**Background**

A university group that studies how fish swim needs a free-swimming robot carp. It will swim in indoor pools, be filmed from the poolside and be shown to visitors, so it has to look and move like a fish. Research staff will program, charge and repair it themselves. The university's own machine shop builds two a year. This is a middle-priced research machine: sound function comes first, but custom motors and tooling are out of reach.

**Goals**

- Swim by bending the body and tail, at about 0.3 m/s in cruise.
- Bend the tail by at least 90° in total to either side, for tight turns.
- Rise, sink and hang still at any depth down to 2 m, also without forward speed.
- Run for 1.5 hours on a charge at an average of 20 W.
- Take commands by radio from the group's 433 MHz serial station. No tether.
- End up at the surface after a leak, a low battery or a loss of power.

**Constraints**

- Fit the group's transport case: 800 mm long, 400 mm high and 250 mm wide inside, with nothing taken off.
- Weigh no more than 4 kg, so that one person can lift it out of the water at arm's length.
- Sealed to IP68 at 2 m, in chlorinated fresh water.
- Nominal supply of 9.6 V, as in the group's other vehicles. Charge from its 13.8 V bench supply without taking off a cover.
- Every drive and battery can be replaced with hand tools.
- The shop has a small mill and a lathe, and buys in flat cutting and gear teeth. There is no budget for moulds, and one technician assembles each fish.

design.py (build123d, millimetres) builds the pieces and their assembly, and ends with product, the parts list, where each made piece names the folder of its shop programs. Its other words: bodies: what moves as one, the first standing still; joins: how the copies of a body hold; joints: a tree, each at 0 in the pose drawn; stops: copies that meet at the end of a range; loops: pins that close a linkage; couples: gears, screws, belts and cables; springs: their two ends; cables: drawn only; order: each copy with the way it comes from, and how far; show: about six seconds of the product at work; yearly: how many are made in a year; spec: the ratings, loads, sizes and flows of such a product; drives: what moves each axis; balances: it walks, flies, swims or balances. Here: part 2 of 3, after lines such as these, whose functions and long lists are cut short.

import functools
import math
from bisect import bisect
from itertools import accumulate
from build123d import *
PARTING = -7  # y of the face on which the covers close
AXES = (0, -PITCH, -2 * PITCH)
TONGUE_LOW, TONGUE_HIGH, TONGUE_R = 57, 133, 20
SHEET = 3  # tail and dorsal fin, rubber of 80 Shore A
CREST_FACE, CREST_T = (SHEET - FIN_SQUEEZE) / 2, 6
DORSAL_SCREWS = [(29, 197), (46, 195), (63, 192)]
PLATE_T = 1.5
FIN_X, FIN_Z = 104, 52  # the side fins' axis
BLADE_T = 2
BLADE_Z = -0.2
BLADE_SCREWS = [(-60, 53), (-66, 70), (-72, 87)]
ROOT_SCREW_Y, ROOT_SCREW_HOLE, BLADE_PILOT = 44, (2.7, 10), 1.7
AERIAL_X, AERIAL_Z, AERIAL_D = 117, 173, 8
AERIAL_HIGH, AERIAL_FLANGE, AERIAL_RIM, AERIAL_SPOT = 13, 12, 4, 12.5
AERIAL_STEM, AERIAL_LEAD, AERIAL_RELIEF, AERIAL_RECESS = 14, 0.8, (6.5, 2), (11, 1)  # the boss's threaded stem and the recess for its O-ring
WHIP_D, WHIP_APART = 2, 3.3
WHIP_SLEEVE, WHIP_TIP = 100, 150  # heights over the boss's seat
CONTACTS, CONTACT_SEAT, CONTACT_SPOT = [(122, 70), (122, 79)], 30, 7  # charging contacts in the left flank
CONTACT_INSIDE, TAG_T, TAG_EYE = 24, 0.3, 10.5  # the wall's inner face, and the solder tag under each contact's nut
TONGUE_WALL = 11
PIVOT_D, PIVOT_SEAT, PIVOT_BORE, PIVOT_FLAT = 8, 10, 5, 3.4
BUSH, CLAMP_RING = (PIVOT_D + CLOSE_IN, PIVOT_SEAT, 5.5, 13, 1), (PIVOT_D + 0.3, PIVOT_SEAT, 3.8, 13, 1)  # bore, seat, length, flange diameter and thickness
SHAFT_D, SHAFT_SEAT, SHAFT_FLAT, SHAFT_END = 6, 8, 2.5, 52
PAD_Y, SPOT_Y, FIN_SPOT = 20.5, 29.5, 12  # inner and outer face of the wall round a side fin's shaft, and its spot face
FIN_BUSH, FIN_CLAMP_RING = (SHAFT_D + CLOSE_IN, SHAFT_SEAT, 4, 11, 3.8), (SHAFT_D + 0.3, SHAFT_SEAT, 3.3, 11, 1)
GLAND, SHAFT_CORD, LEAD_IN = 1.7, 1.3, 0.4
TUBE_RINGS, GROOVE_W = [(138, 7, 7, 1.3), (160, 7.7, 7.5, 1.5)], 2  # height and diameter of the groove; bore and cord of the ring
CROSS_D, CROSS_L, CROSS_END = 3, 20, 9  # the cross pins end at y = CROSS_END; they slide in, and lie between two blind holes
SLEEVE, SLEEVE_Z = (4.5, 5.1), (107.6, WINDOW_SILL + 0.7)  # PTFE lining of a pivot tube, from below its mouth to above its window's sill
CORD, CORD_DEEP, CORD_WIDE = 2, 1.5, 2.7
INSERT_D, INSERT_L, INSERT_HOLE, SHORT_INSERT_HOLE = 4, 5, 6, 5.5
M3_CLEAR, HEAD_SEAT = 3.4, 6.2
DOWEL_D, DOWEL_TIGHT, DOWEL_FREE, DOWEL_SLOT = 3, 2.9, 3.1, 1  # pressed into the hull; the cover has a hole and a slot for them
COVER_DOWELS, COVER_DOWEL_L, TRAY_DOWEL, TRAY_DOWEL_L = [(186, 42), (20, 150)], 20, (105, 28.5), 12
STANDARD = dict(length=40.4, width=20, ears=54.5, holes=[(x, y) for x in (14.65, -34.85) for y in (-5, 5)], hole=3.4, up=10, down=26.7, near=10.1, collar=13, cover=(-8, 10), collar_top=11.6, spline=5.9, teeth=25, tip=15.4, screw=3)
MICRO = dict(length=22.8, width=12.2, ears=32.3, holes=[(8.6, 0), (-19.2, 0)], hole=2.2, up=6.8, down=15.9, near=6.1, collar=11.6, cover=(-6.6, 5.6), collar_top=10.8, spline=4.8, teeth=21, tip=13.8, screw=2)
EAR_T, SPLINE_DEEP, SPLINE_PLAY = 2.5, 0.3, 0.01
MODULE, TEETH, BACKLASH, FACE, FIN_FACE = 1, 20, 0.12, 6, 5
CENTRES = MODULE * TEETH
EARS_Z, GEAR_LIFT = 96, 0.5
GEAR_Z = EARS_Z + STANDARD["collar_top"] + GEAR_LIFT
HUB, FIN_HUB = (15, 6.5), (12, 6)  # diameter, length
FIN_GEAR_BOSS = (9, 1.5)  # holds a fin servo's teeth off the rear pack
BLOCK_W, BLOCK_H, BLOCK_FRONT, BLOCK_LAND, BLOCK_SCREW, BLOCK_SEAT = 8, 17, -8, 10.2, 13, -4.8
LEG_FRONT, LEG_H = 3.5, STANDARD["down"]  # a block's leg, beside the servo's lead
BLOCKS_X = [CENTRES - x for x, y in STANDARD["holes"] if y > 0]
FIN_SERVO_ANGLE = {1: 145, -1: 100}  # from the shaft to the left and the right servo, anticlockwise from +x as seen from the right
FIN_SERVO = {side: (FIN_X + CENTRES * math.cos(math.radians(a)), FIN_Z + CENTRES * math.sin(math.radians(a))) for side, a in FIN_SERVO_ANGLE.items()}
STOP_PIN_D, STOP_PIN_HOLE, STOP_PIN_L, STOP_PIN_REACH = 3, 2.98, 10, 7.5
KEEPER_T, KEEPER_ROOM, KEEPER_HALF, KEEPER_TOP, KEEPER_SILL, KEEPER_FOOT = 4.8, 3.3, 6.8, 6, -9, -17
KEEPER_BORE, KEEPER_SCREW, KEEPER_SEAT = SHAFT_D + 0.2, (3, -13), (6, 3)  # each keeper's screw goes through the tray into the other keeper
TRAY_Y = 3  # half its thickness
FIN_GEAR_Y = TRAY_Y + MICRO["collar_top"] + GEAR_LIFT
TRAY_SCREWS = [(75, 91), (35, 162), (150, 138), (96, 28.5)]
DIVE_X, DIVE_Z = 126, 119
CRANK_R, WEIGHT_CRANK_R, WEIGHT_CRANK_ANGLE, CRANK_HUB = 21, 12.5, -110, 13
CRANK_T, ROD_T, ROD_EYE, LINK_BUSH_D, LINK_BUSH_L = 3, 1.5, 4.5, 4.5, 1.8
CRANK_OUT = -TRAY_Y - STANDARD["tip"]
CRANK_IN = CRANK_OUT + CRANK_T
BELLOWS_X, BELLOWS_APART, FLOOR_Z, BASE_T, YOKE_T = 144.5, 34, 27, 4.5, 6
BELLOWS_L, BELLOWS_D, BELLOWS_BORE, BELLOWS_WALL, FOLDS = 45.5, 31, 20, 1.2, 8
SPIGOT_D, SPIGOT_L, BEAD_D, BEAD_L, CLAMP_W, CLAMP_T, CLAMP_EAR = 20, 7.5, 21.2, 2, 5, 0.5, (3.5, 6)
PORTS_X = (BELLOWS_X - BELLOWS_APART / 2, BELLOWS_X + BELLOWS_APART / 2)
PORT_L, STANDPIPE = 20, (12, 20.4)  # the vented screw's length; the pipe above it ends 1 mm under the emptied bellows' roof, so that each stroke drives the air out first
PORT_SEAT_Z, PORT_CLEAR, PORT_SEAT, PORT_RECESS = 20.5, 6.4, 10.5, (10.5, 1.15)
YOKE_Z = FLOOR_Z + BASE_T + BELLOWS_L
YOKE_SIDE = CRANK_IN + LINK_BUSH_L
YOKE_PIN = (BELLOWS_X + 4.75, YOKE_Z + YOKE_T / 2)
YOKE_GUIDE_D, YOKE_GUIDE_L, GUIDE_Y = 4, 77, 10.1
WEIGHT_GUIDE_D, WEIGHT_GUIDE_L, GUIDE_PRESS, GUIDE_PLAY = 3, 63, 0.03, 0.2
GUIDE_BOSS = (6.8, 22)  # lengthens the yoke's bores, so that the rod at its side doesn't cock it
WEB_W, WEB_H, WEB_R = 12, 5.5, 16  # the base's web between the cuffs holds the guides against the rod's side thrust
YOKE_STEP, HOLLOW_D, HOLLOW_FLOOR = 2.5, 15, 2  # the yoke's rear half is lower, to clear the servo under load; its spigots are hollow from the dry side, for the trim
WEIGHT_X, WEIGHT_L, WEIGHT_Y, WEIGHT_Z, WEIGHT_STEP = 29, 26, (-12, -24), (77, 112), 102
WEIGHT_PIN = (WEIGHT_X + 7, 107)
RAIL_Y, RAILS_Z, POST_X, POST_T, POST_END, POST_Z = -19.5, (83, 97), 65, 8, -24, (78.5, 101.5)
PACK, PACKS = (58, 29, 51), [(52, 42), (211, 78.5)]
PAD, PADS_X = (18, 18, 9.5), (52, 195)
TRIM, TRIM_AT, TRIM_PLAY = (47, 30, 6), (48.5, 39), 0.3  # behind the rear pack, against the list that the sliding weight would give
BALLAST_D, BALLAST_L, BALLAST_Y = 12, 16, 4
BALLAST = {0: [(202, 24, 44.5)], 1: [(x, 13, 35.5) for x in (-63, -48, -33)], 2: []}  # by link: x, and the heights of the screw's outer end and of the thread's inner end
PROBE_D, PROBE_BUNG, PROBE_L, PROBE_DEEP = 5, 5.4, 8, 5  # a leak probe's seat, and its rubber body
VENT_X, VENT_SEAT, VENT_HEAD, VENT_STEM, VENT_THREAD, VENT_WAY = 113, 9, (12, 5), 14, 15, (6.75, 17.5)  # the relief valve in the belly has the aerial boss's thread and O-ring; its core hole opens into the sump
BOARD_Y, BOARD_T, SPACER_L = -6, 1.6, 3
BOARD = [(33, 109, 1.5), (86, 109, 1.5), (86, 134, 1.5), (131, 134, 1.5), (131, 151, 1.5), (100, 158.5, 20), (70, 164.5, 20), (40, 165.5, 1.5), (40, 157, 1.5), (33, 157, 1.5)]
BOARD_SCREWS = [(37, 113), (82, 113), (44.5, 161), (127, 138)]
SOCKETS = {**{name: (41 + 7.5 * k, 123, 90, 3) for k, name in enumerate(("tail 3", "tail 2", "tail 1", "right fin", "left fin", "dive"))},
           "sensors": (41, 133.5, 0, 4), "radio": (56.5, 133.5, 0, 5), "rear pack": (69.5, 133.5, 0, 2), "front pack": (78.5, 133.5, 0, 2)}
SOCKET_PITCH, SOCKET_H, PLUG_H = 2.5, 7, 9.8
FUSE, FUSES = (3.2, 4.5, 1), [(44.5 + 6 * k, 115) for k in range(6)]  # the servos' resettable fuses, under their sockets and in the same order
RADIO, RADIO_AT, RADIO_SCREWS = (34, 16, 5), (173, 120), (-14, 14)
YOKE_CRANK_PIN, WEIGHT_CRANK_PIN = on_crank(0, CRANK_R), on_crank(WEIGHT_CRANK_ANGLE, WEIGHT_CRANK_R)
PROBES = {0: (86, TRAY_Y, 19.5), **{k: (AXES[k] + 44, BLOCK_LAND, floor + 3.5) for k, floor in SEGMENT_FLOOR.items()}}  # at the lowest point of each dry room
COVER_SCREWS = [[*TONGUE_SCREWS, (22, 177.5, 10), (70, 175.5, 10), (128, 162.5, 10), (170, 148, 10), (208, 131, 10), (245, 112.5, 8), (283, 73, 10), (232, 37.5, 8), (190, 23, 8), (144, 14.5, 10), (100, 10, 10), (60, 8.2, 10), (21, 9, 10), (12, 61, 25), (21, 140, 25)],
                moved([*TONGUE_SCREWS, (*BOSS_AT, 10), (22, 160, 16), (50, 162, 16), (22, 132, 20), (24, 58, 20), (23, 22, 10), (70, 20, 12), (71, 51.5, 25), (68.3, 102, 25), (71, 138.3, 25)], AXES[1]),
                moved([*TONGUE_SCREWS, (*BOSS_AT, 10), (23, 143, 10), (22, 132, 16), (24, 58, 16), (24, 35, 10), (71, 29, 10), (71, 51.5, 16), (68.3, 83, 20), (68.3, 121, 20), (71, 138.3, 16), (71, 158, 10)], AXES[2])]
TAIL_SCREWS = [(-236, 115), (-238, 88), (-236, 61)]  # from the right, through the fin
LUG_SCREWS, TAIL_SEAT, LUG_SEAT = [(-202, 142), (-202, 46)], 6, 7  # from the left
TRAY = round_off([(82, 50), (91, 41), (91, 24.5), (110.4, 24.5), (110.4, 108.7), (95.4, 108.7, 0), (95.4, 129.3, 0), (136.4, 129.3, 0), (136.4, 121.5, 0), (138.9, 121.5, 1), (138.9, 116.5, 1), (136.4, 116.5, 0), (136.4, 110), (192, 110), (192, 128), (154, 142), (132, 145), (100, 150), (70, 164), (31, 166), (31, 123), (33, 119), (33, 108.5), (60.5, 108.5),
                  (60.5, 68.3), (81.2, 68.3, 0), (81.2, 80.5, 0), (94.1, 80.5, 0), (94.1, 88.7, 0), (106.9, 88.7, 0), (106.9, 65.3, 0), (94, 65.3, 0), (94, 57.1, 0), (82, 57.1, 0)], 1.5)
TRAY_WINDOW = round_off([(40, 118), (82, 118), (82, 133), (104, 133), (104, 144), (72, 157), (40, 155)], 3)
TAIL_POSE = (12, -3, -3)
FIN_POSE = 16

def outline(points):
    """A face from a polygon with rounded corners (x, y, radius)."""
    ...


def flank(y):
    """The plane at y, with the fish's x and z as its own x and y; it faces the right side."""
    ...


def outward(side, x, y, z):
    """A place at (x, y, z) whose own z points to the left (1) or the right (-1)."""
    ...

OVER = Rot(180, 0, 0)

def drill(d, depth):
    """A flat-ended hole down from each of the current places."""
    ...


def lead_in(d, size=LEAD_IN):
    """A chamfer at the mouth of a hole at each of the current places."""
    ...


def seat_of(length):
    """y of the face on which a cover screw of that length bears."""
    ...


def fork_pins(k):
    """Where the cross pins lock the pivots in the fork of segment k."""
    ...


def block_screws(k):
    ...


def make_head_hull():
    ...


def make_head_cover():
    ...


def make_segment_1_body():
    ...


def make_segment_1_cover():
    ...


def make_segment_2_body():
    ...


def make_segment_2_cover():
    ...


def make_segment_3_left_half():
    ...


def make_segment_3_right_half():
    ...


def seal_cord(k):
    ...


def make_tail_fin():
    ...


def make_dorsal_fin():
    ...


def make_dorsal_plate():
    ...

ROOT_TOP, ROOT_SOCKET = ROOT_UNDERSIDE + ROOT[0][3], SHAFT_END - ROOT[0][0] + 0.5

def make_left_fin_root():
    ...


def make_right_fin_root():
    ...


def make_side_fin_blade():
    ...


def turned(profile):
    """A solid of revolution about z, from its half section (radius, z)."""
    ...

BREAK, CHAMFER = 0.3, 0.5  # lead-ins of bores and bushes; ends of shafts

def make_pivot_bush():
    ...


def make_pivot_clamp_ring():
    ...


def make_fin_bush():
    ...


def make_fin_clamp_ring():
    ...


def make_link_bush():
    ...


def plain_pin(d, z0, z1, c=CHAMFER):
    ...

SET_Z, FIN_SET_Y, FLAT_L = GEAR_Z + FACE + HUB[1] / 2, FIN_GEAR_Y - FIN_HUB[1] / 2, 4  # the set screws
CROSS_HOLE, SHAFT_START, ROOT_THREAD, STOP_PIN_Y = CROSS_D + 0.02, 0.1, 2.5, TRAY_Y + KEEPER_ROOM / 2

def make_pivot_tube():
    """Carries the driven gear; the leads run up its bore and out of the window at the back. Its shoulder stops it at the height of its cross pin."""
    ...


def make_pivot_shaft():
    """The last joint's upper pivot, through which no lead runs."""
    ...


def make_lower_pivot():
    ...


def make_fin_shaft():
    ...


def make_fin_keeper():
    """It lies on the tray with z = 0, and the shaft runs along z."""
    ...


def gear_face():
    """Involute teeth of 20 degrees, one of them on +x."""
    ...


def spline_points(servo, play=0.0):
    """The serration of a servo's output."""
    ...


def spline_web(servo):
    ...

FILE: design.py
def servo_gear(servo, face, recess, boss=(0, 0)):
    teeth = Pos(0, 0, boss[1]) * gear_face()
    with BuildPart() as gear:
        extrude(teeth, amount=face - boss[1])
        if boss[1]:
            Cylinder(boss[0] / 2, boss[1], align=(Align.CENTER, Align.CENTER, Align.MIN))
        with BuildSketch():
            Polygon(*spline_points(servo, SPLINE_PLAY), align=None)
        extrude(amount=face, mode=Mode.SUBTRACT)
        with Locations((0, 0, face)):
            drill(recess, face - spline_web(servo))
    return gear.part


def shaft_gear(face, hub, bore):
    """The hub stands on the teeth, with a set screw from -y."""
    teeth = gear_face()
    with BuildPart() as gear:
        extrude(teeth, amount=face)
        Cylinder(hub[0] / 2, face + hub[1], align=(Align.CENTER, Align.CENTER, Align.MIN))
        with Locations((0, 0, face + hub[1])):
            drill(bore, face + hub[1])
            lead_in(bore, BREAK)
        with Locations(outward(-1, 0, -hub[0], face + hub[1] / 2)):
            drill(3, hub[0])
    return gear.part


GEAR_RECESS, FIN_GEAR_RECESS = 8, 6


def make_tail_servo_gear():
    return servo_gear(STANDARD, FACE, GEAR_RECESS)


def make_fin_servo_gear():
    return servo_gear(MICRO, FIN_FACE, FIN_GEAR_RECESS, FIN_GEAR_BOSS)


def make_pivot_gear():
    return shaft_gear(FACE, HUB, PIVOT_D)


def make_fin_shaft_gear():
    return shaft_gear(FIN_FACE, FIN_HUB, SHAFT_D)


def servo_case(servo):
    mid = servo["near"] - servo["length"] / 2
    with BuildPart() as case:
        with BuildSketch(Plane.XY.offset(-servo["down"])):
            with Locations((mid, 0)):
                RectangleRounded(servo["length"], servo["width"], 1)
        extrude(amount=servo["down"] + servo["up"])
        with BuildSketch():
            with Locations((mid, 0)):
                RectangleRounded(servo["ears"], servo["width"], 1)
            with Locations(*servo["holes"]):
                Circle(servo["hole"] / 2, mode=Mode.SUBTRACT)
        extrude(amount=EAR_T)
        with Locations((servo["cover"][0], 0, servo["collar_top"])):
            Cylinder(servo["cover"][1] / 2, servo["collar_top"], align=(Align.CENTER, Align.CENTER, Align.MAX))
        with Locations((0, 0, servo["collar_top"])):
            Cylinder(servo["collar"] / 2, servo["collar_top"], align=(Align.CENTER, Align.CENTER, Align.MAX))
            drill(servo["spline"] + 0.1, 2)
        for z in (servo["up"] - 5, 5 - servo["down"]):  # seams between lid, middle and floor
            with BuildSketch(Plane.XY.offset(z if z > EAR_T or z < 0 else -2)):
                with Locations((mid, 0)):
                    Rectangle(servo["length"] + 1, servo["width"] + 1)
                    RectangleRounded(servo["length"] - 0.5, servo["width"] - 0.5, 1, mode=Mode.SUBTRACT)
            extrude(amount=0.25, mode=Mode.SUBTRACT)
    return case.part


def servo_output(servo):
    with BuildPart() as output:
        with Locations((0, 0, servo["collar_top"] - 2)):
            Cylinder(servo["spline"] / 2, 2 + GEAR_LIFT, align=(Align.CENTER, Align.CENTER, Align.MIN))
        with BuildSketch(Plane.XY.offset(servo["collar_top"])):
            Polygon(*spline_points(servo), align=None)
        extrude(amount=servo["tip"] - servo["collar_top"])
        with Locations((0, 0, servo["tip"])):
            drill(servo["screw"], servo["tip"] - servo["collar_top"] + 1.5)
    return output.part


BLOCK_TAP, BLOCK_RECESS = 7, 6


def make_servo_block():
    """Takes two ear screws on top, and is screwed to the link's land from the open side. Its leg bears on the land, and keeps the lower clamp ring in."""
    with BuildPart() as block:
        with Locations((0, BLOCK_FRONT, 0)):
            Box(BLOCK_W, BLOCK_LAND - BLOCK_FRONT, BLOCK_H, align=(Align.CENTER, Align.MIN, Align.MAX))
        with Locations((0, LEG_FRONT, 0)):
            Box(BLOCK_W, BLOCK_LAND - LEG_FRONT, LEG_H, align=(Align.CENTER, Align.MIN, Align.MAX))
        with Locations(*[(0, y) for _, y in STANDARD["holes"][:2]]):
            drill(3, BLOCK_TAP)
        with Locations(outward(-1, 0, BLOCK_FRONT, -BLOCK_SCREW)):
            drill(M3_CLEAR, BLOCK_LAND - BLOCK_FRONT)
            drill(BLOCK_RECESS, BLOCK_SEAT - BLOCK_FRONT)
    return block.part


def servo_place(kind):
    """Where a servo stands on the tray: the left (1) or right (-1) fin's, or the dive servo (0)."""
    if kind == 0:
        return outward(-1, DIVE_X, -TRAY_Y, DIVE_Z)
    return outward(kind, FIN_SERVO[kind][0], kind * TRAY_Y, FIN_SERVO[kind][1]) * Rot(0, 0, 90 * kind)


def ear_holes(kind):
    spots = [(servo_place(kind) * Pos(x, y)).position for x, y in (MICRO if kind else STANDARD)["holes"]]
    return [(p.X, p.Z) for p in spots]


RADIO_HOLES = [(RADIO_AT[0] + x, RADIO_AT[1]) for x in RADIO_SCREWS]
TRAY_HOLES = {"M3": ear_holes(0) + BOARD_SCREWS + RADIO_HOLES, "M2": ear_holes(1) + ear_holes(-1), "clear": TRAY_SCREWS + [(POST_X, z) for z in RAILS_Z] + [(FIN_X + way * KEEPER_SCREW[0], FIN_Z + KEEPER_SCREW[1]) for way in (-1, 1)]}
TRAY_FITS = [(SHAFT_D, (FIN_X, FIN_Z)), (DOWEL_D + 0.03, TRAY_DOWEL)]
TRAY_LEAD_HOLE, TRAY_LEAD_D = (86, 99), 10


def make_tray():
    """The chassis in the head. Its own x and y are the fish's x and z."""
    face = outline(TRAY) - outline(TRAY_WINDOW)
    with BuildPart() as tray:
        extrude(face, amount=2 * TRAY_Y, dir=(0, 0, 1))
        for d, spots in ((3, TRAY_HOLES["M3"]), (2, TRAY_HOLES["M2"]), (M3_CLEAR, TRAY_HOLES["clear"]), (TRAY_LEAD_D, [TRAY_LEAD_HOLE])):
            with Locations(*[(x, z, 2 * TRAY_Y) for x, z in spots]):
                drill(d, 2 * TRAY_Y)
        for d, (x, z) in TRAY_FITS:
            with Locations((x, z, 2 * TRAY_Y), Pos(x, z) * OVER):
                drill(d, TRAY_Y)
                lead_in(d, BREAK)
    return tray.part


SPIGOTS = [(way * BELLOWS_APART / 2, 0) for way in (-1, 1)]
GUIDES = [(0, way * GUIDE_Y) for way in (-1, 1)]
PLATE_HALF, PORT_THREAD, PORT_BORE = -YOKE_SIDE, 6, 5
YOKE_GUIDE_TIGHT, YOKE_GUIDE_FREE = YOKE_GUIDE_D - GUIDE_PRESS, YOKE_GUIDE_D + GUIDE_PLAY
GUIDE_TIGHT, GUIDE_FREE = WEIGHT_GUIDE_D - GUIDE_PRESS, WEIGHT_GUIDE_D + GUIDE_PLAY
PORT_TAP = PORT_SEAT_Z + PORT_L + 2 - FLOOR_Z


def bellows_plate(thick):
    """A plate under z = 0 with two beaded spigots for the bellows' cuffs on it."""
    with BuildPart() as plate:
        with BuildSketch():
            SlotCenterToCenter(BELLOWS_APART, 2 * PLATE_HALF)
        extrude(amount=-thick)
        with Locations(*SPIGOTS):
            Cylinder(SPIGOT_D / 2, SPIGOT_L, align=(Align.CENTER, Align.CENTER, Align.MIN))
        with Locations(*[(x, y, SPIGOT_L) for x, y in SPIGOTS]):
            Cylinder(BEAD_D / 2, BEAD_L, align=(Align.CENTER, Align.CENTER, Align.MAX))
        chamfer(plate.edges().group_by(Axis.Z)[-1], (BEAD_D - SPIGOT_D) / 2)
    return plate.part


def guide_web():
    with BuildSketch() as web:
        Rectangle(WEB_W, 2 * PLATE_HALF)
        with Locations(*SPIGOTS):
            Circle(WEB_R, mode=Mode.SUBTRACT)
    return web.face()


def make_bladder_base():
    plate, web = bellows_plate(BASE_T), guide_web()
    with BuildPart() as base:
        add(plate)
        extrude(web, amount=WEB_H, dir=(0, 0, 1))
        with Locations(*SPIGOTS):
            Cylinder(STANDPIPE[0] / 2, STANDPIPE[1], align=(Align.CENTER, Align.CENTER, Align.MIN))
        with Locations(*[Pos(x, y, -BASE_T) * OVER for x, y in SPIGOTS]):
            drill(PORT_BORE, BASE_T + STANDPIPE[1])
            drill(PORT_THREAD, PORT_TAP)
            drill(*PORT_RECESS)
        with Locations(*[(x, y, WEB_H) for x, y in GUIDES]):
            drill(YOKE_GUIDE_TIGHT, WEB_H + BASE_T)
    return base.part


YOKE_TAP = 8


def make_yoke():
    """Closes both bellows from above; it is fitted with the spigots down."""
    plate = bellows_plate(YOKE_T)
    with BuildPart() as yoke:
        add(plate)
        with Locations(*GUIDES):
            Cylinder(GUIDE_BOSS[0] / 2, GUIDE_BOSS[1], align=(Align.CENTER, Align.CENTER, Align.MIN))
        with Locations(*[(x, y, GUIDE_BOSS[1]) for x, y in GUIDES]):
            drill(YOKE_GUIDE_FREE, GUIDE_BOSS[1] + YOKE_T)
        with Locations((0, 0, -YOKE_T)):
            Box(BELLOWS_APART, 2 * PLATE_HALF, YOKE_STEP, align=(Align.MAX, Align.CENTER, Align.MIN), mode=Mode.SUBTRACT)
        with Locations(*[(x, y, SPIGOT_L - HOLLOW_FLOOR) for x, y in SPIGOTS]):
            drill(HOLLOW_D, SPIGOT_L - HOLLOW_FLOOR + YOKE_T)
        with Locations(outward(1, YOKE_PIN[0] - BELLOWS_X, -YOKE_SIDE, -YOKE_T / 2)):
            drill(3, YOKE_TAP)
    return yoke.part


CUFF_R, CUFF_SQUEEZE, CLAMP_Z = SPIGOT_D / 2 - 0.1, 0.2, (SPIGOT_L - BEAD_L) / 2


def make_bellows():
    """Its fabric keeps it from swelling under the water's pressure. The cuffs are drawn stretched over the beads."""
    bead, step = CUFF_R + (BEAD_D - SPIGOT_D) / 2, (BELLOWS_L - 2 * SPIGOT_L) / FOLDS / 2
    cuff = [(CUFF_R, 0), (CUFF_R, SPIGOT_L - BEAD_L - 0.2), (bead, SPIGOT_L - BEAD_L), (bead, SPIGOT_L)]
    folds = [(BELLOWS_D / 2 - BELLOWS_WALL if k % 2 else BELLOWS_BORE / 2, SPIGOT_L + k * step) for k in range(1, 2 * FOLDS)]
    inside = [*cuff, *folds, *[(x, BELLOWS_L - z) for x, z in cuff[::-1]]]
    return turned([*inside, *[(x + BELLOWS_WALL, z) for x, z in inside[::-1]]])


def make_bellows_clamp():
    """A stepless ear clamp, closed: its tongue bridges the ear, so that it presses all round."""
    r = CUFF_R + BELLOWS_WALL - CUFF_SQUEEZE
    band = ring(2 * r, 2 * (r + CLAMP_T), -CLAMP_W / 2, CLAMP_W / 2)
    with BuildPart() as clamp:
        add(band)
        with BuildSketch(Plane.XY.offset(-CLAMP_W / 2)):
            with Locations((r + CLAMP_EAR[0] / 2, 0)):
                RectangleRounded(*CLAMP_EAR, 1)
                RectangleRounded(*[size - 2 * CLAMP_T for size in CLAMP_EAR], 1 - CLAMP_T, mode=Mode.SUBTRACT)
        extrude(amount=CLAMP_W)
    return clamp.part


def make_port_screw():
    """M6 cap screw with a 3 mm bore."""
    blank = turned([(1.5, -PORT_L), (2.5, -PORT_L), (3, 0.5 - PORT_L), (3, 0), (5, 0), (5, 5.5), (4.5, 6), (1.5, 6)])
    with BuildPart() as screw:
        add(blank)
        with BuildSketch(Plane.XY.offset(6)):
            RegularPolygon(2.5, 6, major_radius=False)
        extrude(amount=-3.3, mode=Mode.SUBTRACT)
    return screw.part


def make_relief_valve():
    """It vents through its hexagon socket; the poppet and spring inside are not drawn."""
    r, (head, high) = AERIAL_D / 2, VENT_HEAD
    blank = turned([(0, 1 - VENT_STEM), (1.5, 1 - VENT_STEM), (1.5, -VENT_STEM), (r - CHAMFER, -VENT_STEM), (r, CHAMFER - VENT_STEM), (r, 0), (head / 2, 0), (head / 2, high - CHAMFER), (head / 2 - CHAMFER, high), (0, high)])
    with BuildPart() as valve:
        add(blank)
        with BuildSketch(Plane.XY.offset(high)):
            RegularPolygon(2.5, 6, major_radius=False)
        extrude(amount=-3.3, mode=Mode.SUBTRACT)
    return valve.part


CRANK_PINS = [(x - DIVE_X, z - DIVE_Z) for x, z in (YOKE_CRANK_PIN, WEIGHT_CRANK_PIN)]


def make_crank():
    with BuildPart() as crank:
        with BuildSketch():
            Circle(CRANK_HUB / 2)
            for angle, reach in ((0, CRANK_R), (WEIGHT_CRANK_ANGLE, WEIGHT_CRANK_R)):
                with Locations(Rot(0, 0, angle) * Pos(reach / 2, 0)):
                    SlotCenterToCenter(reach, 2 * ROD_EYE)
        extrude(amount=CRANK_T)
        with BuildSketch():
            Polygon(*spline_points(STANDARD, SPLINE_PLAY), align=None)
            with Locations(*CRANK_PINS):
                Circle(1.5)
        extrude(amount=CRANK_T, mode=Mode.SUBTRACT)
    return crank.part


YOKE_ROD_L, WEIGHT_ROD_L = math.dist(YOKE_CRANK_PIN, YOKE_PIN), math.dist(WEIGHT_CRANK_PIN, WEIGHT_PIN)


def rod(length):
    with BuildPart() as link_rod:
        with BuildSketch():
            with Locations((0, 0), (length, 0)):
                Circle(ROD_EYE - 0.3)
            Rectangle(length, 5, align=(Align.MIN, Align.CENTER))
            with Locations((0, 0), (length, 0)):
                Circle(LINK_BUSH_D / 2, mode=Mode.SUBTRACT)
        extrude(amount=ROD_T)
    return link_rod.part


def make_yoke_rod():
    return rod(YOKE_ROD_L)


def make_weight_rod():
    return rod(WEIGHT_ROD_L)


def make_sliding_weight():
    with BuildPart() as weight:
        with BuildSketch(Plane.YZ):
            Polygon((WEIGHT_Y[1], WEIGHT_Z[0]), (WEIGHT_Y[0], WEIGHT_Z[0]), (WEIGHT_Y[0], WEIGHT_Z[1]), (CRANK_OUT, WEIGHT_Z[1]), (CRANK_OUT, WEIGHT_STEP), (WEIGHT_Y[1], WEIGHT_STEP), align=None)
            with Locations(*[(RAIL_Y, z) for z in RAILS_Z]):
                Circle(GUIDE_FREE / 2, mode=Mode.SUBTRACT)
        extrude(amount=WEIGHT_L / 2, both=True)
        with Locations(outward(-1, WEIGHT_PIN[0] - WEIGHT_X, CRANK_OUT, WEIGHT_PIN[1])):
            drill(3, WEIGHT_Y[0] - CRANK_OUT)
    return weight.part


POST_TAP = 8


def make_guide_post():
    with BuildPart() as post:
        with BuildSketch(Plane.YZ):
            with Locations((POST_END, POST_Z[0])):
                Rectangle(-TRAY_Y - POST_END, POST_Z[1] - POST_Z[0], align=Align.MIN)
            with Locations(*[(RAIL_Y, z) for z in RAILS_Z]):
                Circle(GUIDE_TIGHT / 2, mode=Mode.SUBTRACT)
        extrude(amount=POST_T / 2, both=True)
        with Locations(*[outward(1, 0, -TRAY_Y, z) for z in RAILS_Z]):
            drill(3, POST_TAP)
    return post.part


def make_trim_weight():
    with BuildPart() as weight:
        with BuildSketch():
            RectangleRounded(*TRIM[:2], 6.5)
        extrude(amount=TRIM[2])
    return weight.part


def make_aerial_boss():
    r, neck, relief = AERIAL_D / 2, AERIAL_RELIEF[0] / 2, AERIAL_RELIEF[1]
    blank = turned([(0, -AERIAL_STEM), (r - AERIAL_LEAD, -AERIAL_STEM), (r, AERIAL_LEAD - AERIAL_STEM), (r, -relief), (neck, -relief), (neck, 0), (AERIAL_FLANGE / 2, 0), (AERIAL_FLANGE / 2, AERIAL_RIM), (r, AERIAL_HIGH), (0, AERIAL_HIGH)])
    with BuildPart() as boss:
        add(blank)
        with Locations(*[(0, way * WHIP_APART / 2, AERIAL_HIGH) for way in (-1, 1)]):
            drill(WHIP_D, AERIAL_HIGH + AERIAL_STEM)
    return boss.part


def make_whip():
    """A sleeved wire, straight in the boss and bowed above it; the bare wire ends it."""
    with BuildPart() as whip:
        with BuildLine() as sleeve:
            foot = Line((0, 0, -AERIAL_STEM), (0, 0, AERIAL_HIGH + 7))
            bow = TangentArc(foot @ 1, (-14, 0, WHIP_SLEEVE), tangent=(0, 0, 1))
        with BuildSketch(Plane.XY.offset(-AERIAL_STEM)):
            Circle(WHIP_D / 2 - 0.02)
        sweep(path=sleeve.line)
        with BuildSketch(Plane(bow @ 1 - (bow % 1) * 0.5, z_dir=bow % 1)):
            Circle(0.3)
        extrude(amount=WHIP_TIP - WHIP_SLEEVE)
    return whip.part


def make_board():
    """The bare board. Its own x and y are the fish's x and z."""
    face = outline(BOARD)
    with BuildPart() as board:
        extrude(face, amount=BOARD_T)
        with Locations(*[(x, z, BOARD_T) for x, z in BOARD_SCREWS]):
            drill(3.2, BOARD_T)
    return board.part


def socket(pins):
    """JST XH header: an open box with a key slot in one wall."""
    long = SOCKET_PITCH * (pins - 1) + 4.9
    with BuildPart() as header:
        with Locations((0, -0.5, 0)):
            Box(long, 5.75, SOCKET_H, align=(Align.CENTER, Align.CENTER, Align.MIN))
        with Locations((0, -0.5, SOCKET_H)):
            Box(long - 1.6, 4.15, 5, align=(Align.CENTER, Align.CENTER, Align.MAX), mode=Mode.SUBTRACT)
        with Locations((0, 2, SOCKET_H)):
            Box(1.6, 2, 4, align=(Align.CENTER, Align.CENTER, Align.MAX), mode=Mode.SUBTRACT)
    return header.part


def plug(pins):
    with BuildPart() as housing:
        with Locations((0, -0.5, PLUG_H)):
            Box(SOCKET_PITCH * (pins - 1) + 3.33, 4.18, PLUG_H - SOCKET_H + 5, align=(Align.CENTER, Align.CENTER, Align.MAX))
        with Locations((0, 1.8, PLUG_H)):
            Box(1.4, 1, PLUG_H - SOCKET_H + 3.8, align=(Align.CENTER, Align.CENTER, Align.MAX))
    return housing.part


def make_fuse():
    with BuildPart() as fuse:
        Box(*FUSE, align=(Align.CENTER, Align.CENTER, Align.MIN))
    return fuse.part


def make_radio():
    long, wide, high = RADIO
    with BuildPart() as radio:
        Box(long, wide, 1.5, align=(Align.CENTER, Align.CENTER, Align.MIN))
        Box(long - 14, wide - 2, high, align=(Align.CENTER, Align.CENTER, Align.MIN))
        with Locations(*[(x, 0, 1.5) for x in RADIO_SCREWS]):
            drill(3.2, 1.5)
    return radio.part


def make_pack():
    with BuildPart() as pack:
        with BuildSketch():
            RectangleRounded(PACK[0], PACK[1], 7)
        extrude(amount=PACK[2] / 2, both=True)
        fillet(pack.edges().filter_by(Plane.XY), 2)
    return pack.part


def make_pad():
    with BuildPart() as pad:
        Box(*PAD, align=(Align.CENTER, Align.CENTER, Align.MIN))
    return pad.part


def make_tag():
    with BuildPart() as tag:
        with BuildSketch():
            Circle(2.75)
            SlotCenterPoint((TAG_EYE / 2, 0), (0, 0), 3)
            Circle(1.6, mode=Mode.SUBTRACT)
            with Locations((TAG_EYE, 0)):
                Circle(0.7, mode=Mode.SUBTRACT)
        extrude(amount=TAG_T)
    return tag.part


def make_nut():
    """ISO 4032 M3."""
    with BuildPart() as nut:
        with BuildSketch():
            RegularPolygon(2.75, 6, major_radius=False)
            Circle(1.5, mode=Mode.SUBTRACT)
        extrude(amount=2.4)
    return nut.part


def pan_screw(d, length):
    """ISO 7045, with its cross recess."""
    head, high = {2: (4, 1.6), 2.2: (4.2, 1.8), 2.5: (5, 2.1), 3: (5.6, 2.4)}[d]
    with BuildPart() as screw:
        Cylinder(head / 2, high, align=(Align.CENTER, Align.CENTER, Align.MIN))
        fillet(screw.edges().sort_by(Axis.Z)[-1], 0.55 * high)
        Cylinder(d / 2, length, align=(Align.CENTER, Align.CENTER, Align.MAX))
        with BuildSketch(Plane.XY.offset(high)):
            Rectangle(0.5 * head, 0.12 * head)
            Rectangle(0.12 * head, 0.5 * head)
        extrude(amount=-0.6 * high, mode=Mode.SUBTRACT)
    return screw.part


def button_screw(length):
    """ISO 7380 M3."""
    blank = turned([(0, -length), (1.5, -length), (1.5, 0), (2.85, 0), (2.85, 0.3), (2.2, 1.15), (1.3, 1.65), (0, 1.65)])
    with BuildPart() as screw:
        add(blank)
        with BuildSketch(Plane.XY.offset(1.65)):
            RegularPolygon(1, 6, major_radius=False)
        extrude(amount=-1.1, mode=Mode.SUBTRACT)
    return screw.part


def set_screw(d, length):
    """ISO 4026."""
    key, deep = {3: (1.5, 1.2), 12: (6, 6.2)}[d]
    with BuildPart() as screw:
        Cylinder(d / 2, length, align=(Align.CENTER, Align.CENTER, Align.MAX))
        with BuildSketch():
            RegularPolygon(key / 2, 6, major_radius=False)
        extrude(amount=-deep, mode=Mode.SUBTRACT)
    return screw.part


def ring(bore, outside, z0, z1):
    return turned([(bore / 2, z0), (outside / 2, z0), (outside / 2, z1), (bore / 2, z1)])


def o_ring(bore, cord):
    with BuildPart() as seal:
        Torus((bore + cord) / 2, cord / 2)
    return seal.part


def about(x, angle):
    return Pos(x, 0, 0) * Rot(0, 0, angle) * Pos(-x, 0, 0)


# Places. LINKS carry the straight fish's coordinates into the pose; TONGUES and FORKS stand on the joints' axes, in the link ahead and the link behind.
LINKS = list(accumulate((about(x, angle) for x, angle in zip(AXES, TAIL_POSE)), lambda a, b: a * b, initial=Location()))
TONGUES = [LINKS[k] * Pos(x, 0, 0) for k, x in enumerate(AXES)]
FORKS = [LINKS[k + 1] * Pos(x, 0, 0) for k, x in enumerate(AXES)]
SIDES, HALF_TOOTH = (1, -1), 180 / TEETH
TAIL_SERVOS = [at * Pos(CENTRES, 0, EARS_Z) * Rot(0, 0, 180) for at in TONGUES]
TAIL_ROTORS = [at * Rot(0, 0, HALF_TOOTH - angle) for at, angle in zip(TAIL_SERVOS, TAIL_POSE)]
WALLS = [at * Pos(0, 0, z) * turn for at in TONGUES for z, turn in ((TONGUE_HIGH, Location()), (TONGUE_LOW, OVER))]
SIDE_FIN = Pos(FIN_X, 0, FIN_Z) * Rot(0, FIN_POSE, 0)
FIN_SHAFTS = [SIDE_FIN * outward(side, 0, 0, 0) * Rot(0, 0, 90 + 90 * side) for side in SIDES]
FIN_GEARS = [at * Pos(0, 0, FIN_GEAR_Y + FIN_FACE) * Rot(0, 180, 0) for at in FIN_SHAFTS]
FIN_ROTORS = [servo_place(side) * Rot(0, 0, HALF_TOOTH - side * (2 * FIN_SERVO_ANGLE[side] + FIN_POSE + 90)) for side in SIDES]
KEEPERS = [outward(side, FIN_X, side * TRAY_Y, FIN_Z) * Rot(0, 0, 90 + 90 * side) for side in SIDES]
FIN_WALLS = [outward(side, FIN_X, side * SPOT_Y, FIN_Z) for side in SIDES]
ROTORS = [*TAIL_ROTORS, servo_place(0)]
BLADDER = Pos(BELLOWS_X, 0, FLOOR_Z + BASE_T)
# The four pins of the bladder's linkage: the place of each bush, pointing away from the piece that it is screwed to.
LINK_PINS = [outward(1, YOKE_CRANK_PIN[0], CRANK_IN, YOKE_CRANK_PIN[1]), outward(-1, WEIGHT_CRANK_PIN[0], CRANK_OUT, WEIGHT_CRANK_PIN[1]), outward(-1, YOKE_PIN[0], YOKE_SIDE, YOKE_PIN[1]), outward(-1, WEIGHT_PIN[0], CRANK_OUT, WEIGHT_PIN[1])]
ROD_PLAY = (LINK_BUSH_L - ROD_T) / 2
YOKE_ROD_ANGLE, WEIGHT_ROD_ANGLE = (math.degrees(math.atan2(b[1] - a[1], b[0] - a[0])) for a, b in ((YOKE_PIN, YOKE_CRANK_PIN), (WEIGHT_CRANK_PIN, WEIGHT_PIN)))
BOARD_TOP, PLATE_Y = BOARD_Y - BOARD_T, -CREST_FACE
OVER_PLUGS = BOARD_TOP - PLUG_H - 5.2
SOCKET_PLACES = {name: outward(-1, x, BOARD_TOP, z) * Rot(0, 0, angle) for name, (x, z, angle, _) in SOCKETS.items()}
PIN_COUNTS = sorted({pins for *_, pins in SOCKETS.values()})


def right(y, spots, k=0):
    return [LINKS[k] * outward(-1, x, y, z) for x, z in spots]


def left(y, spots, k=0):
    return [LINKS[k] * outward(1, x, y, z) for x, z in spots]


def cover_screws(k):
    return [(length, *right(seat_of(length), [(x, z)], k)) for x, z, length in COVER_SCREWS[k]]


# Fasteners, by what they hold: M3 pan-head screws as (length, place), and the places of the inserts.
SCREWS = {**{f"cover {k}": cover_screws(k) for k in range(3)},
          **{f"ears {k}": [(8, at * Pos(x, y, EAR_T)) for x, y in STANDARD["holes"]] for k, at in enumerate([*TAIL_SERVOS, servo_place(0)])},
          **{f"blocks {k}": [(20, at) for at in right(BLOCK_SEAT, block_screws(k), k)] for k in range(3)},
          "tail": [(12, at) for at in right(-TAIL_SEAT, TAIL_SCREWS, 3)], "lugs": [(12, at) for at in left(LUG_SEAT, LUG_SCREWS, 3)],
          "dorsal": [(10, at) for at in right(PLATE_Y - PLATE_T, DORSAL_SCREWS)], "tray": [(10, at) for at in right(-TRAY_Y, TRAY_SCREWS)],
          "post": [(12, at) for at in left(TRAY_Y, [(POST_X, z) for z in RAILS_Z])], "board": [(10, at) for at in right(BOARD_TOP, BOARD_SCREWS)],
          "radio": [(10, at) for at in right(BOARD_Y - 1.5, RADIO_HOLES)],
          **{f"keeper {n}": [(12, at * Pos(*KEEPER_SCREW, KEEPER_T - KEEPER_SEAT[1]))] for n, at in enumerate(KEEPERS, 1)}}
INSERTS = {**{k: right(PARTING, [s[:2] for s in COVER_SCREWS[k]], k) + right(BLOCK_LAND, block_screws(k), k) for k in range(3)},
           "head": right(TRAY_Y, TRAY_SCREWS) + right(CREST_FACE, DORSAL_SCREWS), "tail": right(CREST_FACE, TAIL_SCREWS, 3), "lugs": left(0, LUG_SCREWS, 3)}


def screws_of(length):
    return [at for group in SCREWS.values() for long, at in group if long == length]


def sockets_of(pins):
    return [SOCKET_PLACES[name] for name, s in SOCKETS.items() if s[3] == pins]


if __name__ == "__main__":
    m3 = {length: pan_screw(3, length) for length in (8, 10, 12, 16, 20, 25)}
    insert, cross_pin = ring(3, INSERT_D, -INSERT_L, 0), turned(plain_pin(CROSS_D, 0, CROSS_L, 0.3))
    bush, clamp_ring, pivot_seal = make_pivot_bush(), make_pivot_clamp_ring(), o_ring(PIVOT_D, SHAFT_CORD)
    neck_seal, tube_seal = (o_ring(bore, cord) for _, _, bore, cord in TUBE_RINGS)
    keeper, stop_pin, probe = make_fin_keeper(), turned(plain_pin(STOP_PIN_D, 0, STOP_PIN_L, 0.3)), turned(plain_pin(PROBE_BUNG, 0, PROBE_L))
    ballast, dowel = set_screw(BALLAST_D, BALLAST_L), turned(plain_pin(DOWEL_D, 0, COVER_DOWEL_L, 0.3))

    fin_bush, fin_clamp_ring, fin_seal = make_fin_bush(), make_fin_clamp_ring(), o_ring(SHAFT_D, SHAFT_CORD)
    tube, lower_pivot, fin_shaft = make_pivot_tube(), make_lower_pivot(), make_fin_shaft()
    pivot_gear, tail_servo_gear, fin_shaft_gear, fin_servo_gear = make_pivot_gear(), make_tail_servo_gear(), make_fin_shaft_gear(), make_fin_servo_gear()
    case, output, micro_case, micro_output = servo_case(STANDARD), servo_output(STANDARD), servo_case(MICRO), servo_output(MICRO)
    block, blade, bellows, clamp, port = make_servo_block(), make_side_fin_blade(), make_bellows(), make_bellows_clamp(), make_port_screw()
    pack, pad, whip, link_bush = make_pack(), make_pad(), make_whip(), make_link_bush()
    tag, nut, sleeve, fuse = make_tag(), make_nut(), ring(*SLEEVE, *SLEEVE_Z), make_fuse()
    short_button, long_button, washer, small_washer = button_screw(5), button_screw(8), ring(3.2, 7, 0, 0.5), ring(2.2, 5, 0, 0.3)
    short_m2, long_m2, root_screw, blade_screw = pan_screw(2, 4), pan_screw(2, 8), pan_screw(2.5, 8), pan_screw(2.2, 6.5)
    pivot_set, fin_set, spacer, port_seal = set_screw(3, 4), set_screw(3, 3), ring(3.2, 6, 0, SPACER_L), o_ring(7, 1.5)
    yoke_guide, weight_guide = (turned(plain_pin(size, 0, length, 0.3)) for size, length in ((YOKE_GUIDE_D, YOKE_GUIDE_L), (WEIGHT_GUIDE_D, WEIGHT_GUIDE_L)))
    sockets, plugs = {n: socket(n) for n in PIN_COUNTS}, {n: plug(n) for n in PIN_COUNTS}
    assembly = Compound(children=[
        LINKS[0] * make_head_hull(),  # Head hull-1
        LINKS[0] * make_head_cover(),  # Head cover-1
        LINKS[1] * make_segment_1_body(),  # Segment 1 body-1
        LINKS[1] * make_segment_1_cover(),  # Segment 1 cover-1
        LINKS[2] * make_segment_2_body(),  # Segment 2 body-1
        LINKS[2] * make_segment_2_cover(),  # Segment 2 cover-1
        LINKS[3] * make_segment_3_left_half(),  # Segment 3 left half-1
        LINKS[3] * make_segment_3_right_half(),  # Segment 3 right half-1
        LINKS[0] * flank(PARTING - CORD_DEEP + CORD / 2).location * seal_cord(0),  # Head seal cord-1
        LINKS[1] * flank(PARTING - CORD_DEEP + CORD / 2).location * seal_cord(1),  # Segment 1 seal cord-1
        LINKS[2] * flank(PARTING - CORD_DEEP + CORD / 2).location * seal_cord(2),  # Segment 2 seal cord-1
        LINKS[3] * flank(SHEET / 2).location * make_tail_fin(),  # Tail fin-1
        flank(SHEET / 2).location * make_dorsal_fin(),  # Dorsal fin-1
        flank(PLATE_Y).location * make_dorsal_plate(),  # Dorsal plate-1
        SIDE_FIN * make_left_fin_root(),  # Left fin root-1
        SIDE_FIN * make_right_fin_root(),  # Right fin root-1
        *[SIDE_FIN * at * blade for at in (Pos(0, 0, BLADE_Z), Pos(0, 0, BLADE_Z + BLADE_T) * OVER)],  # Side fin blade
        *[SIDE_FIN * Pos(x, side * y, BLADE_Z + BLADE_T - 0.2) * blade_screw for side in SIDES for x, y in BLADE_SCREWS],  # Blade screw
        *[SIDE_FIN * Pos(0, side * ROOT_SCREW_Y, ROOT_TOP) * root_screw for side in SIDES],  # Root screw, thread lock
        *[at * bush for at in WALLS],  # Pivot bush
        *[at * Pos(0, 0, -BUSH[2] - GLAND / 2) * pivot_seal for at in WALLS],  # Pivot O-ring
        *[at * Pos(0, 0, -TONGUE_WALL) * OVER * clamp_ring for at in WALLS],  # Pivot clamp ring
        *[at * tube for at in FORKS[:2]],  # Pivot tube
        *[at * Pos(0, 0, TUBE_RINGS[0][0]) * neck_seal for at in FORKS[:2]],  # Neck O-ring
        *[at * Pos(0, 0, TUBE_RINGS[1][0]) * tube_seal for at in FORKS[:2]],  # Tube O-ring
        *[at * sleeve for at in FORKS[:2]],  # Lead sleeve
        FORKS[2] * make_pivot_shaft(),  # Pivot shaft-1
        *[at * lower_pivot for at in FORKS],  # Lower pivot
        *[at * cross_pin for k in (1, 2, 3) for at in right(CROSS_END if k < 3 else CROSS_L / 2, fork_pins(k), k)],  # Cross pin
        *[at * Pos(0, 0, GEAR_Z) * pivot_gear for at in FORKS],  # Pivot gear
        *[at * outward(-1, 0, -PIVOT_FLAT - 4, SET_Z) * pivot_set for at in FORKS],  # Pivot set screw, thread lock
        *[at * case for at in TAIL_SERVOS],  # Servo case
        *[at * output for at in TAIL_ROTORS],  # Servo output
        servo_place(0) * servo_case(STANDARD),  # Dive servo case-1
        servo_place(0) * servo_output(STANDARD),  # Dive servo output-1
        *[at * Pos(0, 0, GEAR_Z - EARS_Z) * tail_servo_gear for at in TAIL_ROTORS],  # Tail servo gear
        *[at * Pos(0, 0, STANDARD["tip"]) * washer for at in ROTORS],  # Washer M3
        *[at * short_button for at in (*[r * Pos(0, 0, STANDARD["tip"] + 0.5) for r in ROTORS], *[p * Pos(0, 0, LINK_BUSH_L) for p in LINK_PINS[:2]])],  # Button screw M3x5, thread lock
        *[at * Pos(0, 0, LINK_BUSH_L) * long_button for at in LINK_PINS[2:]],  # Button screw M3x8, thread lock
        *[at * Pos(x, 0, EARS_Z) * block for at in TONGUES for x in BLOCKS_X],  # Servo block
        *[at * fin_bush for at in FIN_WALLS],  # Fin bush
        *[at * Pos(0, 0, -FIN_BUSH[2] - GLAND / 2) * fin_seal for at in FIN_WALLS],  # Fin O-ring
        *[at * Pos(0, 0, PAD_Y - SPOT_Y) * OVER * fin_clamp_ring for at in FIN_WALLS],  # Fin clamp ring
        *[at * fin_shaft for at in FIN_SHAFTS],  # Fin shaft
        *[at * outward(1, 0, -STOP_PIN_REACH, STOP_PIN_Y) * stop_pin for at in FIN_SHAFTS],  # Stop pin
        *[at * keeper for at in KEEPERS],  # Fin keeper
        *[at * fin_shaft_gear for at in FIN_GEARS],  # Fin shaft gear
        *[at * outward(-1, 0, -SHAFT_FLAT - 3, FIN_FACE + FIN_HUB[1] / 2) * fin_set for at in FIN_GEARS],  # Fin set screw, thread lock
        *[servo_place(side) * micro_case for side in SIDES],  # Fin servo case
        *[at * micro_output for at in FIN_ROTORS],  # Fin servo output
        *[at * Pos(0, 0, FIN_GEAR_Y - TRAY_Y) * fin_servo_gear for at in FIN_ROTORS],  # Fin servo gear
        *[at * Pos(0, 0, MICRO["tip"]) * small_washer for at in FIN_ROTORS],  # Washer M2
        *[at * Pos(0, 0, MICRO["tip"] + 0.3) * short_m2 for at in FIN_ROTORS],  # Screw M2x4, thread lock
        *[servo_place(side) * Pos(x, y, EAR_T) * long_m2 for side in SIDES for x, y in MICRO["holes"]],  # Screw M2x8
        flank(TRAY_Y).location * make_tray(),  # Tray-1
        outward(-1, TRAY_DOWEL[0], TRAY_Y + TRAY_DOWEL_L / 2, TRAY_DOWEL[1]) * turned(plain_pin(DOWEL_D, 0, TRAY_DOWEL_L, 0.3)),  # Tray dowel-1
        *[at * dowel for at in right(PARTING + COVER_DOWEL_L / 2, COVER_DOWELS)],  # Cover dowel
        BLADDER * make_bladder_base(),  # Bladder base-1
        Pos(BELLOWS_X, 0, YOKE_Z) * OVER * make_yoke(),  # Yoke-1
        *[BLADDER * Pos(x, y) * bellows for x, y in SPIGOTS],  # Bellows
        *[BLADDER * Pos(x, y, z) * Rot(0, 0, 180 * (x < 0)) * clamp for z in (CLAMP_Z, BELLOWS_L - CLAMP_Z) for x, y in SPIGOTS],  # Bellows clamp
        *[BLADDER * Pos(x, y, -BASE_T) * yoke_guide for x, y in GUIDES],  # Yoke guide
        *[Pos(x, 0, FLOOR_Z + PORT_RECESS[1] / 2) * port_seal for x in PORTS_X],  # Port O-ring
        *[Pos(x, 0, PORT_SEAT_Z) * OVER * port for x in PORTS_X],  # Port screw
        outward(-1, DIVE_X, CRANK_IN, DIVE_Z) * make_crank(),  # Crank-1
        *[at * link_bush for at in LINK_PINS],  # Link bush
        LINK_PINS[2] * Pos(0, 0, ROD_PLAY) * Rot(0, 0, YOKE_ROD_ANGLE) * make_yoke_rod(),  # Yoke rod-1
        LINK_PINS[1] * Pos(0, 0, ROD_PLAY) * Rot(0, 0, WEIGHT_ROD_ANGLE) * make_weight_rod(),  # Weight rod-1
        Pos(WEIGHT_X, 0, 0) * make_sliding_weight(),  # Sliding weight-1
        Pos(POST_X, 0, 0) * make_guide_post(),  # Guide post-1
        *[Pos(POST_X + POST_T / 2, RAIL_Y, z) * Rot(0, -90, 0) * weight_guide for z in RAILS_Z],  # Weight guide
        *[Pos(x, 0, z) * pack for x, z in PACKS],  # Battery pack
        *[outward(-1, x, -PACK[1] / 2, z) * pad for x, (_, z) in zip(PADS_X, PACKS)],  # Foam pad
        outward(1, TRIM_AT[0], PACK[1] / 2, TRIM_AT[1]) * make_trim_weight(),  # Trim weight-1
        flank(BOARD_Y).location * make_board(),  # Control board-1
        *[at * spacer for at in right(-TRAY_Y, BOARD_SCREWS + RADIO_HOLES)],  # Spacer
        *[at * sockets[2] for at in sockets_of(2)],  # Pack socket
        *[at * plugs[2] for at in sockets_of(2)],  # Pack plug
        *[at * sockets[3] for at in sockets_of(3)],  # Servo socket
        *[at * plugs[3] for at in sockets_of(3)],  # Servo plug
        SOCKET_PLACES["sensors"] * sockets[4],  # Sensor socket-1
        SOCKET_PLACES["sensors"] * plugs[4],  # Sensor plug-1
        SOCKET_PLACES["radio"] * sockets[5],  # Radio socket-1
        SOCKET_PLACES["radio"] * plugs[5],  # Radio plug-1
        *[at * fuse for at in right(BOARD_TOP, FUSES[:3])],  # Tail servo fuse
        *[at * fuse for at in right(BOARD_TOP, FUSES[3:5])],  # Fin servo fuse
        right(BOARD_TOP, FUSES[5:])[0] * fuse,  # Dive servo fuse-1
        outward(-1, RADIO_AT[0], BOARD_Y, RADIO_AT[1]) * make_radio(),  # Radio-1
        *[LINKS[k] * outward(-1, x, y + PROBE_DEEP, z) * probe for k, (x, y, z) in PROBES.items()],  # Leak probe
        Pos(VENT_X, 0, VENT_SEAT) * OVER * make_relief_valve(),  # Relief valve-1
        Pos(VENT_X, 0, VENT_SEAT + AERIAL_RECESS[1] / 2) * o_ring(AERIAL_D, SHAFT_CORD),  # Valve O-ring-1
        *[LINKS[k] * Pos(x, BALLAST_Y, z) * OVER * ballast for k, spots in BALLAST.items() for x, z, _ in spots],  # Ballast screw, thread lock
        *[at * m3[10] for at in left(CONTACT_SEAT, CONTACTS)],  # Charging contact
        *[at * Rot(0, 0, 180) * tag for at in right(CONTACT_INSIDE, CONTACTS)],  # Solder tag
        *[at * nut for at in right(CONTACT_INSIDE - TAG_T, CONTACTS)],  # Contact nut
        Pos(AERIAL_X, 0, AERIAL_Z) * make_aerial_boss(),  # Aerial boss-1
        Pos(AERIAL_X, 0, AERIAL_Z - AERIAL_RECESS[1] / 2) * o_ring(AERIAL_D, SHAFT_CORD),  # Aerial O-ring-1
        *[Pos(AERIAL_X, side * WHIP_APART / 2, AERIAL_Z) * Rot(0, 0, -14 * side) * whip for side in SIDES],  # Aerial whip
        *[at * insert for group in INSERTS.values() for at in group],  # Insert
        *[at * m3[8] for at in screws_of(8)],  # Screw M3x8
        *[at * m3[10] for at in screws_of(10)],  # Screw M3x10
        *[at * m3[12] for at in screws_of(12)],  # Screw M3x12
        *[at * m3[16] for at in screws_of(16)],  # Screw M3x16
        *[at * m3[20] for at in screws_of(20)],  # Screw M3x20
        *[at * m3[25] for at in screws_of(25)],  # Screw M3x25
    ])


def copies(name, *numbers):
    return [f"{name}-{n}" for n in numbers]


def pair(name, k):
    return copies(name, 2 * k + 1, 2 * k + 2)


def screw_names(*groups):
    listed = [(group, length) for group, screws in SCREWS.items() for length, _ in screws]
    return [f"Screw M3x{length}-{sum(long == length for _, long in listed[:n + 1])}" for n, (group, length) in enumerate(listed) if group in groups]


def insert_names(*groups):
    return [f"Insert-{n + 1}" for n, group in enumerate(g for g, places in INSERTS.items() for _ in places) if group in groups]


def ballast_names(k):
    return [f"Ballast screw, thread lock-{n + 1}" for n, link_of in enumerate(j for j, spots in BALLAST.items() for _ in spots) if link_of == k]


def point(at, *xyz):
    return [round(v, 3) for v in (at * Pos(*xyz)).position]


def way(k, *xyz):
    """A direction in link k."""
    return point(Rot(0, 0, sum(TAIL_POSE[:k])), *xyz)


def put(names, source, travel, k=0):
    return {"put": [names] if isinstance(names, str) else names, "from": way(k, *source), "travel": travel}


def lead_along(name, k, *moves):
    return {"put": [name], "path": [way(k, *move) for move in moves]}


def group(name, first, *steps):
    return {"group": name, "steps": [{"put": [first] if isinstance(first, str) else first}, *steps]}


UP, DOWN, LEFT, RIGHT, AHEAD, ASTERN = (0, 0, 1), (0, 0, -1), (0, 1, 0), (0, -1, 0), (1, 0, 0), (-1, 0, 0)
FIN_DOWN = point(Rot(0, FIN_POSE, 0), *DOWN)
BODIES, SHELLS = ["head", "segment 1", "segment 2", "segment 3"], ["Head hull-1", "Segment 1 body-1", "Segment 2 body-1"]
COVERS, SEALS = ["Head cover-1", "Segment 1 cover-1", "Segment 2 cover-1"], ["Head seal cord-1", "Segment 1 seal cord-1", "Segment 2 seal cord-1"]
UPPER_PIVOTS, FINS, ROOTS = ["Pivot tube-1", "Pivot tube-2", "Pivot shaft-1"], ["left fin", "right fin"], ["Left fin root-1", "Right fin root-1"]
DIVE_SERVO, DOWELS = ["Dive servo case-1", "Dive servo output-1"], ["Tray dowel-1", *copies("Cover dowel", 1, 2)]
CONNECTORS = [*[("Pack", n) for n in (1, 2)], *[("Servo", n) for n in range(1, 7)], ("Sensor", 1), ("Radio", 1)]
SERVO_FUSES = [*copies("Tail servo fuse", 1, 2, 3), *copies("Fin servo fuse", 1, 2), "Dive servo fuse-1"]


def tongue_copies(k):
    return [SHELLS[k], COVERS[k], SEALS[k], *pair("Pivot bush", k), *pair("Pivot O-ring", k), *pair("Pivot clamp ring", k), f"Servo case-{k + 1}", *pair("Servo block", k),
            *screw_names(f"cover {k}", f"ears {k}", f"blocks {k}"), *insert_names(k), f"Leak probe-{k + 1}", *ballast_names(k)]


def fork_copies(k):
    return [UPPER_PIVOTS[k], f"Lower pivot-{k + 1}", *pair("Cross pin", k), f"Pivot gear-{k + 1}", f"Pivot set screw, thread lock-{k + 1}", *[f"{name}-{k + 1}" for name in ("Neck O-ring", "Tube O-ring", "Lead sleeve") if k < 2]]


def fit_tongue(k):
    """Inserts, probe, clamp rings, O-rings and bushes of a link's body. Each O-ring goes in from outside, over the lead-in."""
    steps = [put([*insert_names(k), f"Leak probe-{k + 1}"], RIGHT, 45, k)]
    for n, (outside, inside) in enumerate(((UP, DOWN), (DOWN, UP)), 2 * k + 1):
        steps += [lead_along(f"Pivot clamp ring-{n}", k, [6 * v for v in inside], (0, -30, 0)), lead_along(f"Pivot O-ring-{n}", k, [9 * v for v in outside], (-30, 0, 0)),
                  lead_along(f"Pivot bush-{n}", k, [7 * v for v in outside], (-30, 0, 0))]
    return steps


def fit_passage(n, outside, inside):
    return [put(f"Fin clamp ring-{n}", inside, 40), put(f"Fin O-ring-{n}", outside, 15), put(f"Fin bush-{n}", outside, 10)]


def fit_joint(k):
    """The next link goes on its tongue and is pinned; then the gear and the servo go in."""
    n, pins = k + 1, pair("Cross pin", k)
    steps = []
    if k < 2:
        steps += [group(f"segment {n}", SHELLS[n], *fit_tongue(n)), put(f"@segment {n}", ASTERN, 60, n),
                  group(f"tube {n}", UPPER_PIVOTS[k], put(f"Neck O-ring-{n}", DOWN, 40), put(f"Tube O-ring-{n}", UP, 10), put(f"Lead sleeve-{n}", DOWN, 40)), put(f"@tube {n}", UP, 90)]
    else:
        steps += [put(UPPER_PIVOTS[k], UP, 60)]
    return steps + [put(f"Lower pivot-{n}", DOWN, 75), put(pins, RIGHT, 25, n), lead_along(f"Pivot gear-{n}", k, (0, 0, -14), (0, -35, 0)), put(f"Pivot set screw, thread lock-{n}", RIGHT, 20, n),
                    group(f"drive {n}", [f"Servo case-{n}", f"Servo output-{n}"], put(pair("Servo block", k), DOWN, 35), put(screw_names(f"ears {k}"), UP, 25),
                          put(f"Tail servo gear-{n}", UP, 10), put(f"Washer M3-{n}", UP, 10), put(f"Button screw M3x5, thread lock-{n}", UP, 12)),
                    lead_along(f"@drive {n}", k, (2.2, 0, 0), (0, -40, 0)), put(screw_names(f"blocks {k}"), RIGHT, 30, k)]


def fit_fin_servo(n, side):
    return [put([f"Fin servo case-{n}", f"Fin servo output-{n}"], side, 30), put(pair("Screw M2x8", n - 1), side, 25), put(f"Fin servo gear-{n}", side, 10), put(f"Washer M2-{n}", side, 10), put(f"Screw M2x4, thread lock-{n}", side, 10),
            group(f"fin shaft {n}", f"Fin shaft-{n}", put(f"Stop pin-{n}", FIN_DOWN, 12)), put(f"@fin shaft {n}", side, 25), put(f"Fin keeper-{n}", side, 55)]


def fit_fin_gear(n, side):
    return [put(f"Fin shaft gear-{n}", side, 50), put(f"Fin set screw, thread lock-{n}", FIN_DOWN, 6)]


def fit_fin(n, side):
    up = point(Rot(0, FIN_POSE, 0), *UP)
    return [group(FINS[n - 1], ROOTS[n - 1], put(f"Side fin blade-{n}", up, 10), put(copies("Blade screw", 3 * n - 2, 3 * n - 1, 3 * n), up, 12)), put("@" + FINS[n - 1], side, 30), put(f"Root screw, thread lock-{n}", up, 14)]


def close(k):
    """The cover leaves its pins square, then clears the link ahead."""
    return [group(f"cover {k}", COVERS[k], put(SEALS[k], LEFT, 10, k), *(fit_passage(2, RIGHT, LEFT) if k == 0 else [])),
            {"put": [f"@cover {k}"], "path": [way(k, 0, -4.3, 0), way(max(k - 1, 0), 0, -55, 0)]}, put(screw_names(f"cover {k}"), RIGHT, 35, k)]


ORDER = [{"put": ["Head hull-1"]}, *fit_tongue(0), put(insert_names("head"), RIGHT, 30), *fit_passage(1, LEFT, RIGHT), put(DOWELS, RIGHT, 25), put(copies("Charging contact", 1, 2), LEFT, 15),
         put(copies("Solder tag", 1, 2), RIGHT, 40), put(copies("Contact nut", 1, 2), RIGHT, 40), put("Aerial O-ring-1", UP, 15), put("Aerial boss-1", UP, 25),
         put("Aerial whip-1", UP, 30), put("Aerial whip-2", UP, 30), *fit_joint(0), *fit_joint(1), *fit_joint(2),
         group("chassis", "Tray-1", *fit_fin_servo(1, LEFT), *fit_fin_servo(2, RIGHT), put(screw_names("keeper 1"), LEFT, 20), put(screw_names("keeper 2"), RIGHT, 20), *fit_fin_gear(1, LEFT),
               put(DIVE_SERVO, RIGHT, 35), put(screw_names("ears 3"), RIGHT, 25),
               group("weight", "Guide post-1", put(copies("Weight guide", 1, 2), ASTERN, 15), put("Sliding weight-1", ASTERN, 45)),
               put(copies("Spacer", *range(1, 7)), RIGHT, 10), put("Radio-1", RIGHT, 15), put(screw_names("radio"), RIGHT, 20),
               group("board", "Control board-1", put([*[f"{name} socket-{n}" for name, n in CONNECTORS], *SERVO_FUSES], RIGHT, 12)), put("@board", RIGHT, 20), put(screw_names("board"), RIGHT, 25),
               put("@weight", RIGHT, 20), put(screw_names("post"), LEFT, 20)),
         put("@chassis", RIGHT, 75), put(screw_names("tray"), RIGHT, 30), put("Trim weight-1", RIGHT, 50), put(copies("Battery pack", 1, 2), RIGHT, 45), put(copies("Foam pad", 1, 2), RIGHT, 15),
         group("bladder", "Bladder base-1", put(copies("Yoke guide", 1, 2), UP, 15), put(copies("Port O-ring", 1, 2), DOWN, 8),
               *[step for n in (1, 2) for step in (group(f"bellows {n}", f"Bellows-{n}", put(f"Bellows clamp-{n}", DOWN, 8), put(f"Bellows clamp-{n + 2}", UP, 8)), put(f"@bellows {n}", UP, 75))], put("Yoke-1", UP, 50)),
         put("@bladder", RIGHT, 45), put(copies("Port screw", 1, 2), DOWN, 40), *fit_fin_gear(2, RIGHT),
         group("crank", "Crank-1", put("Link bush-1", LEFT, 6), put("Yoke rod-1", LEFT, 6), put("Button screw M3x5, thread lock-5", LEFT, 10)), put("@crank", RIGHT, 15), put("Washer M3-4", RIGHT, 8), put("Button screw M3x5, thread lock-4", RIGHT, 12),
         put(copies("Link bush", 2, 3, 4), RIGHT, 15), put("Weight rod-1", RIGHT, 15), put(["Button screw M3x5, thread lock-6", *copies("Button screw M3x8, thread lock", 1, 2)], RIGHT, 20),
         put([f"{name} plug-{n}" for name, n in CONNECTORS], RIGHT, 15), *close(0), *close(1), *close(2),
         group("left half", "Segment 3 left half-1", put(insert_names("tail"), RIGHT, 10, 3)), {"put": ["@left half"], "path": [way(3, 0, 11, 0), way(2, 0, 30, 0)]}, put("Tail fin-1", RIGHT, 25, 3),
         group("right half", "Segment 3 right half-1", put(insert_names("lugs"), LEFT, 10, 3)), {"put": ["@right half"], "path": [way(3, 0, -11, 0), way(2, 0, -30, 0)]},
         put(screw_names("tail"), RIGHT, 25, 3), put(screw_names("lugs"), LEFT, 25, 3),
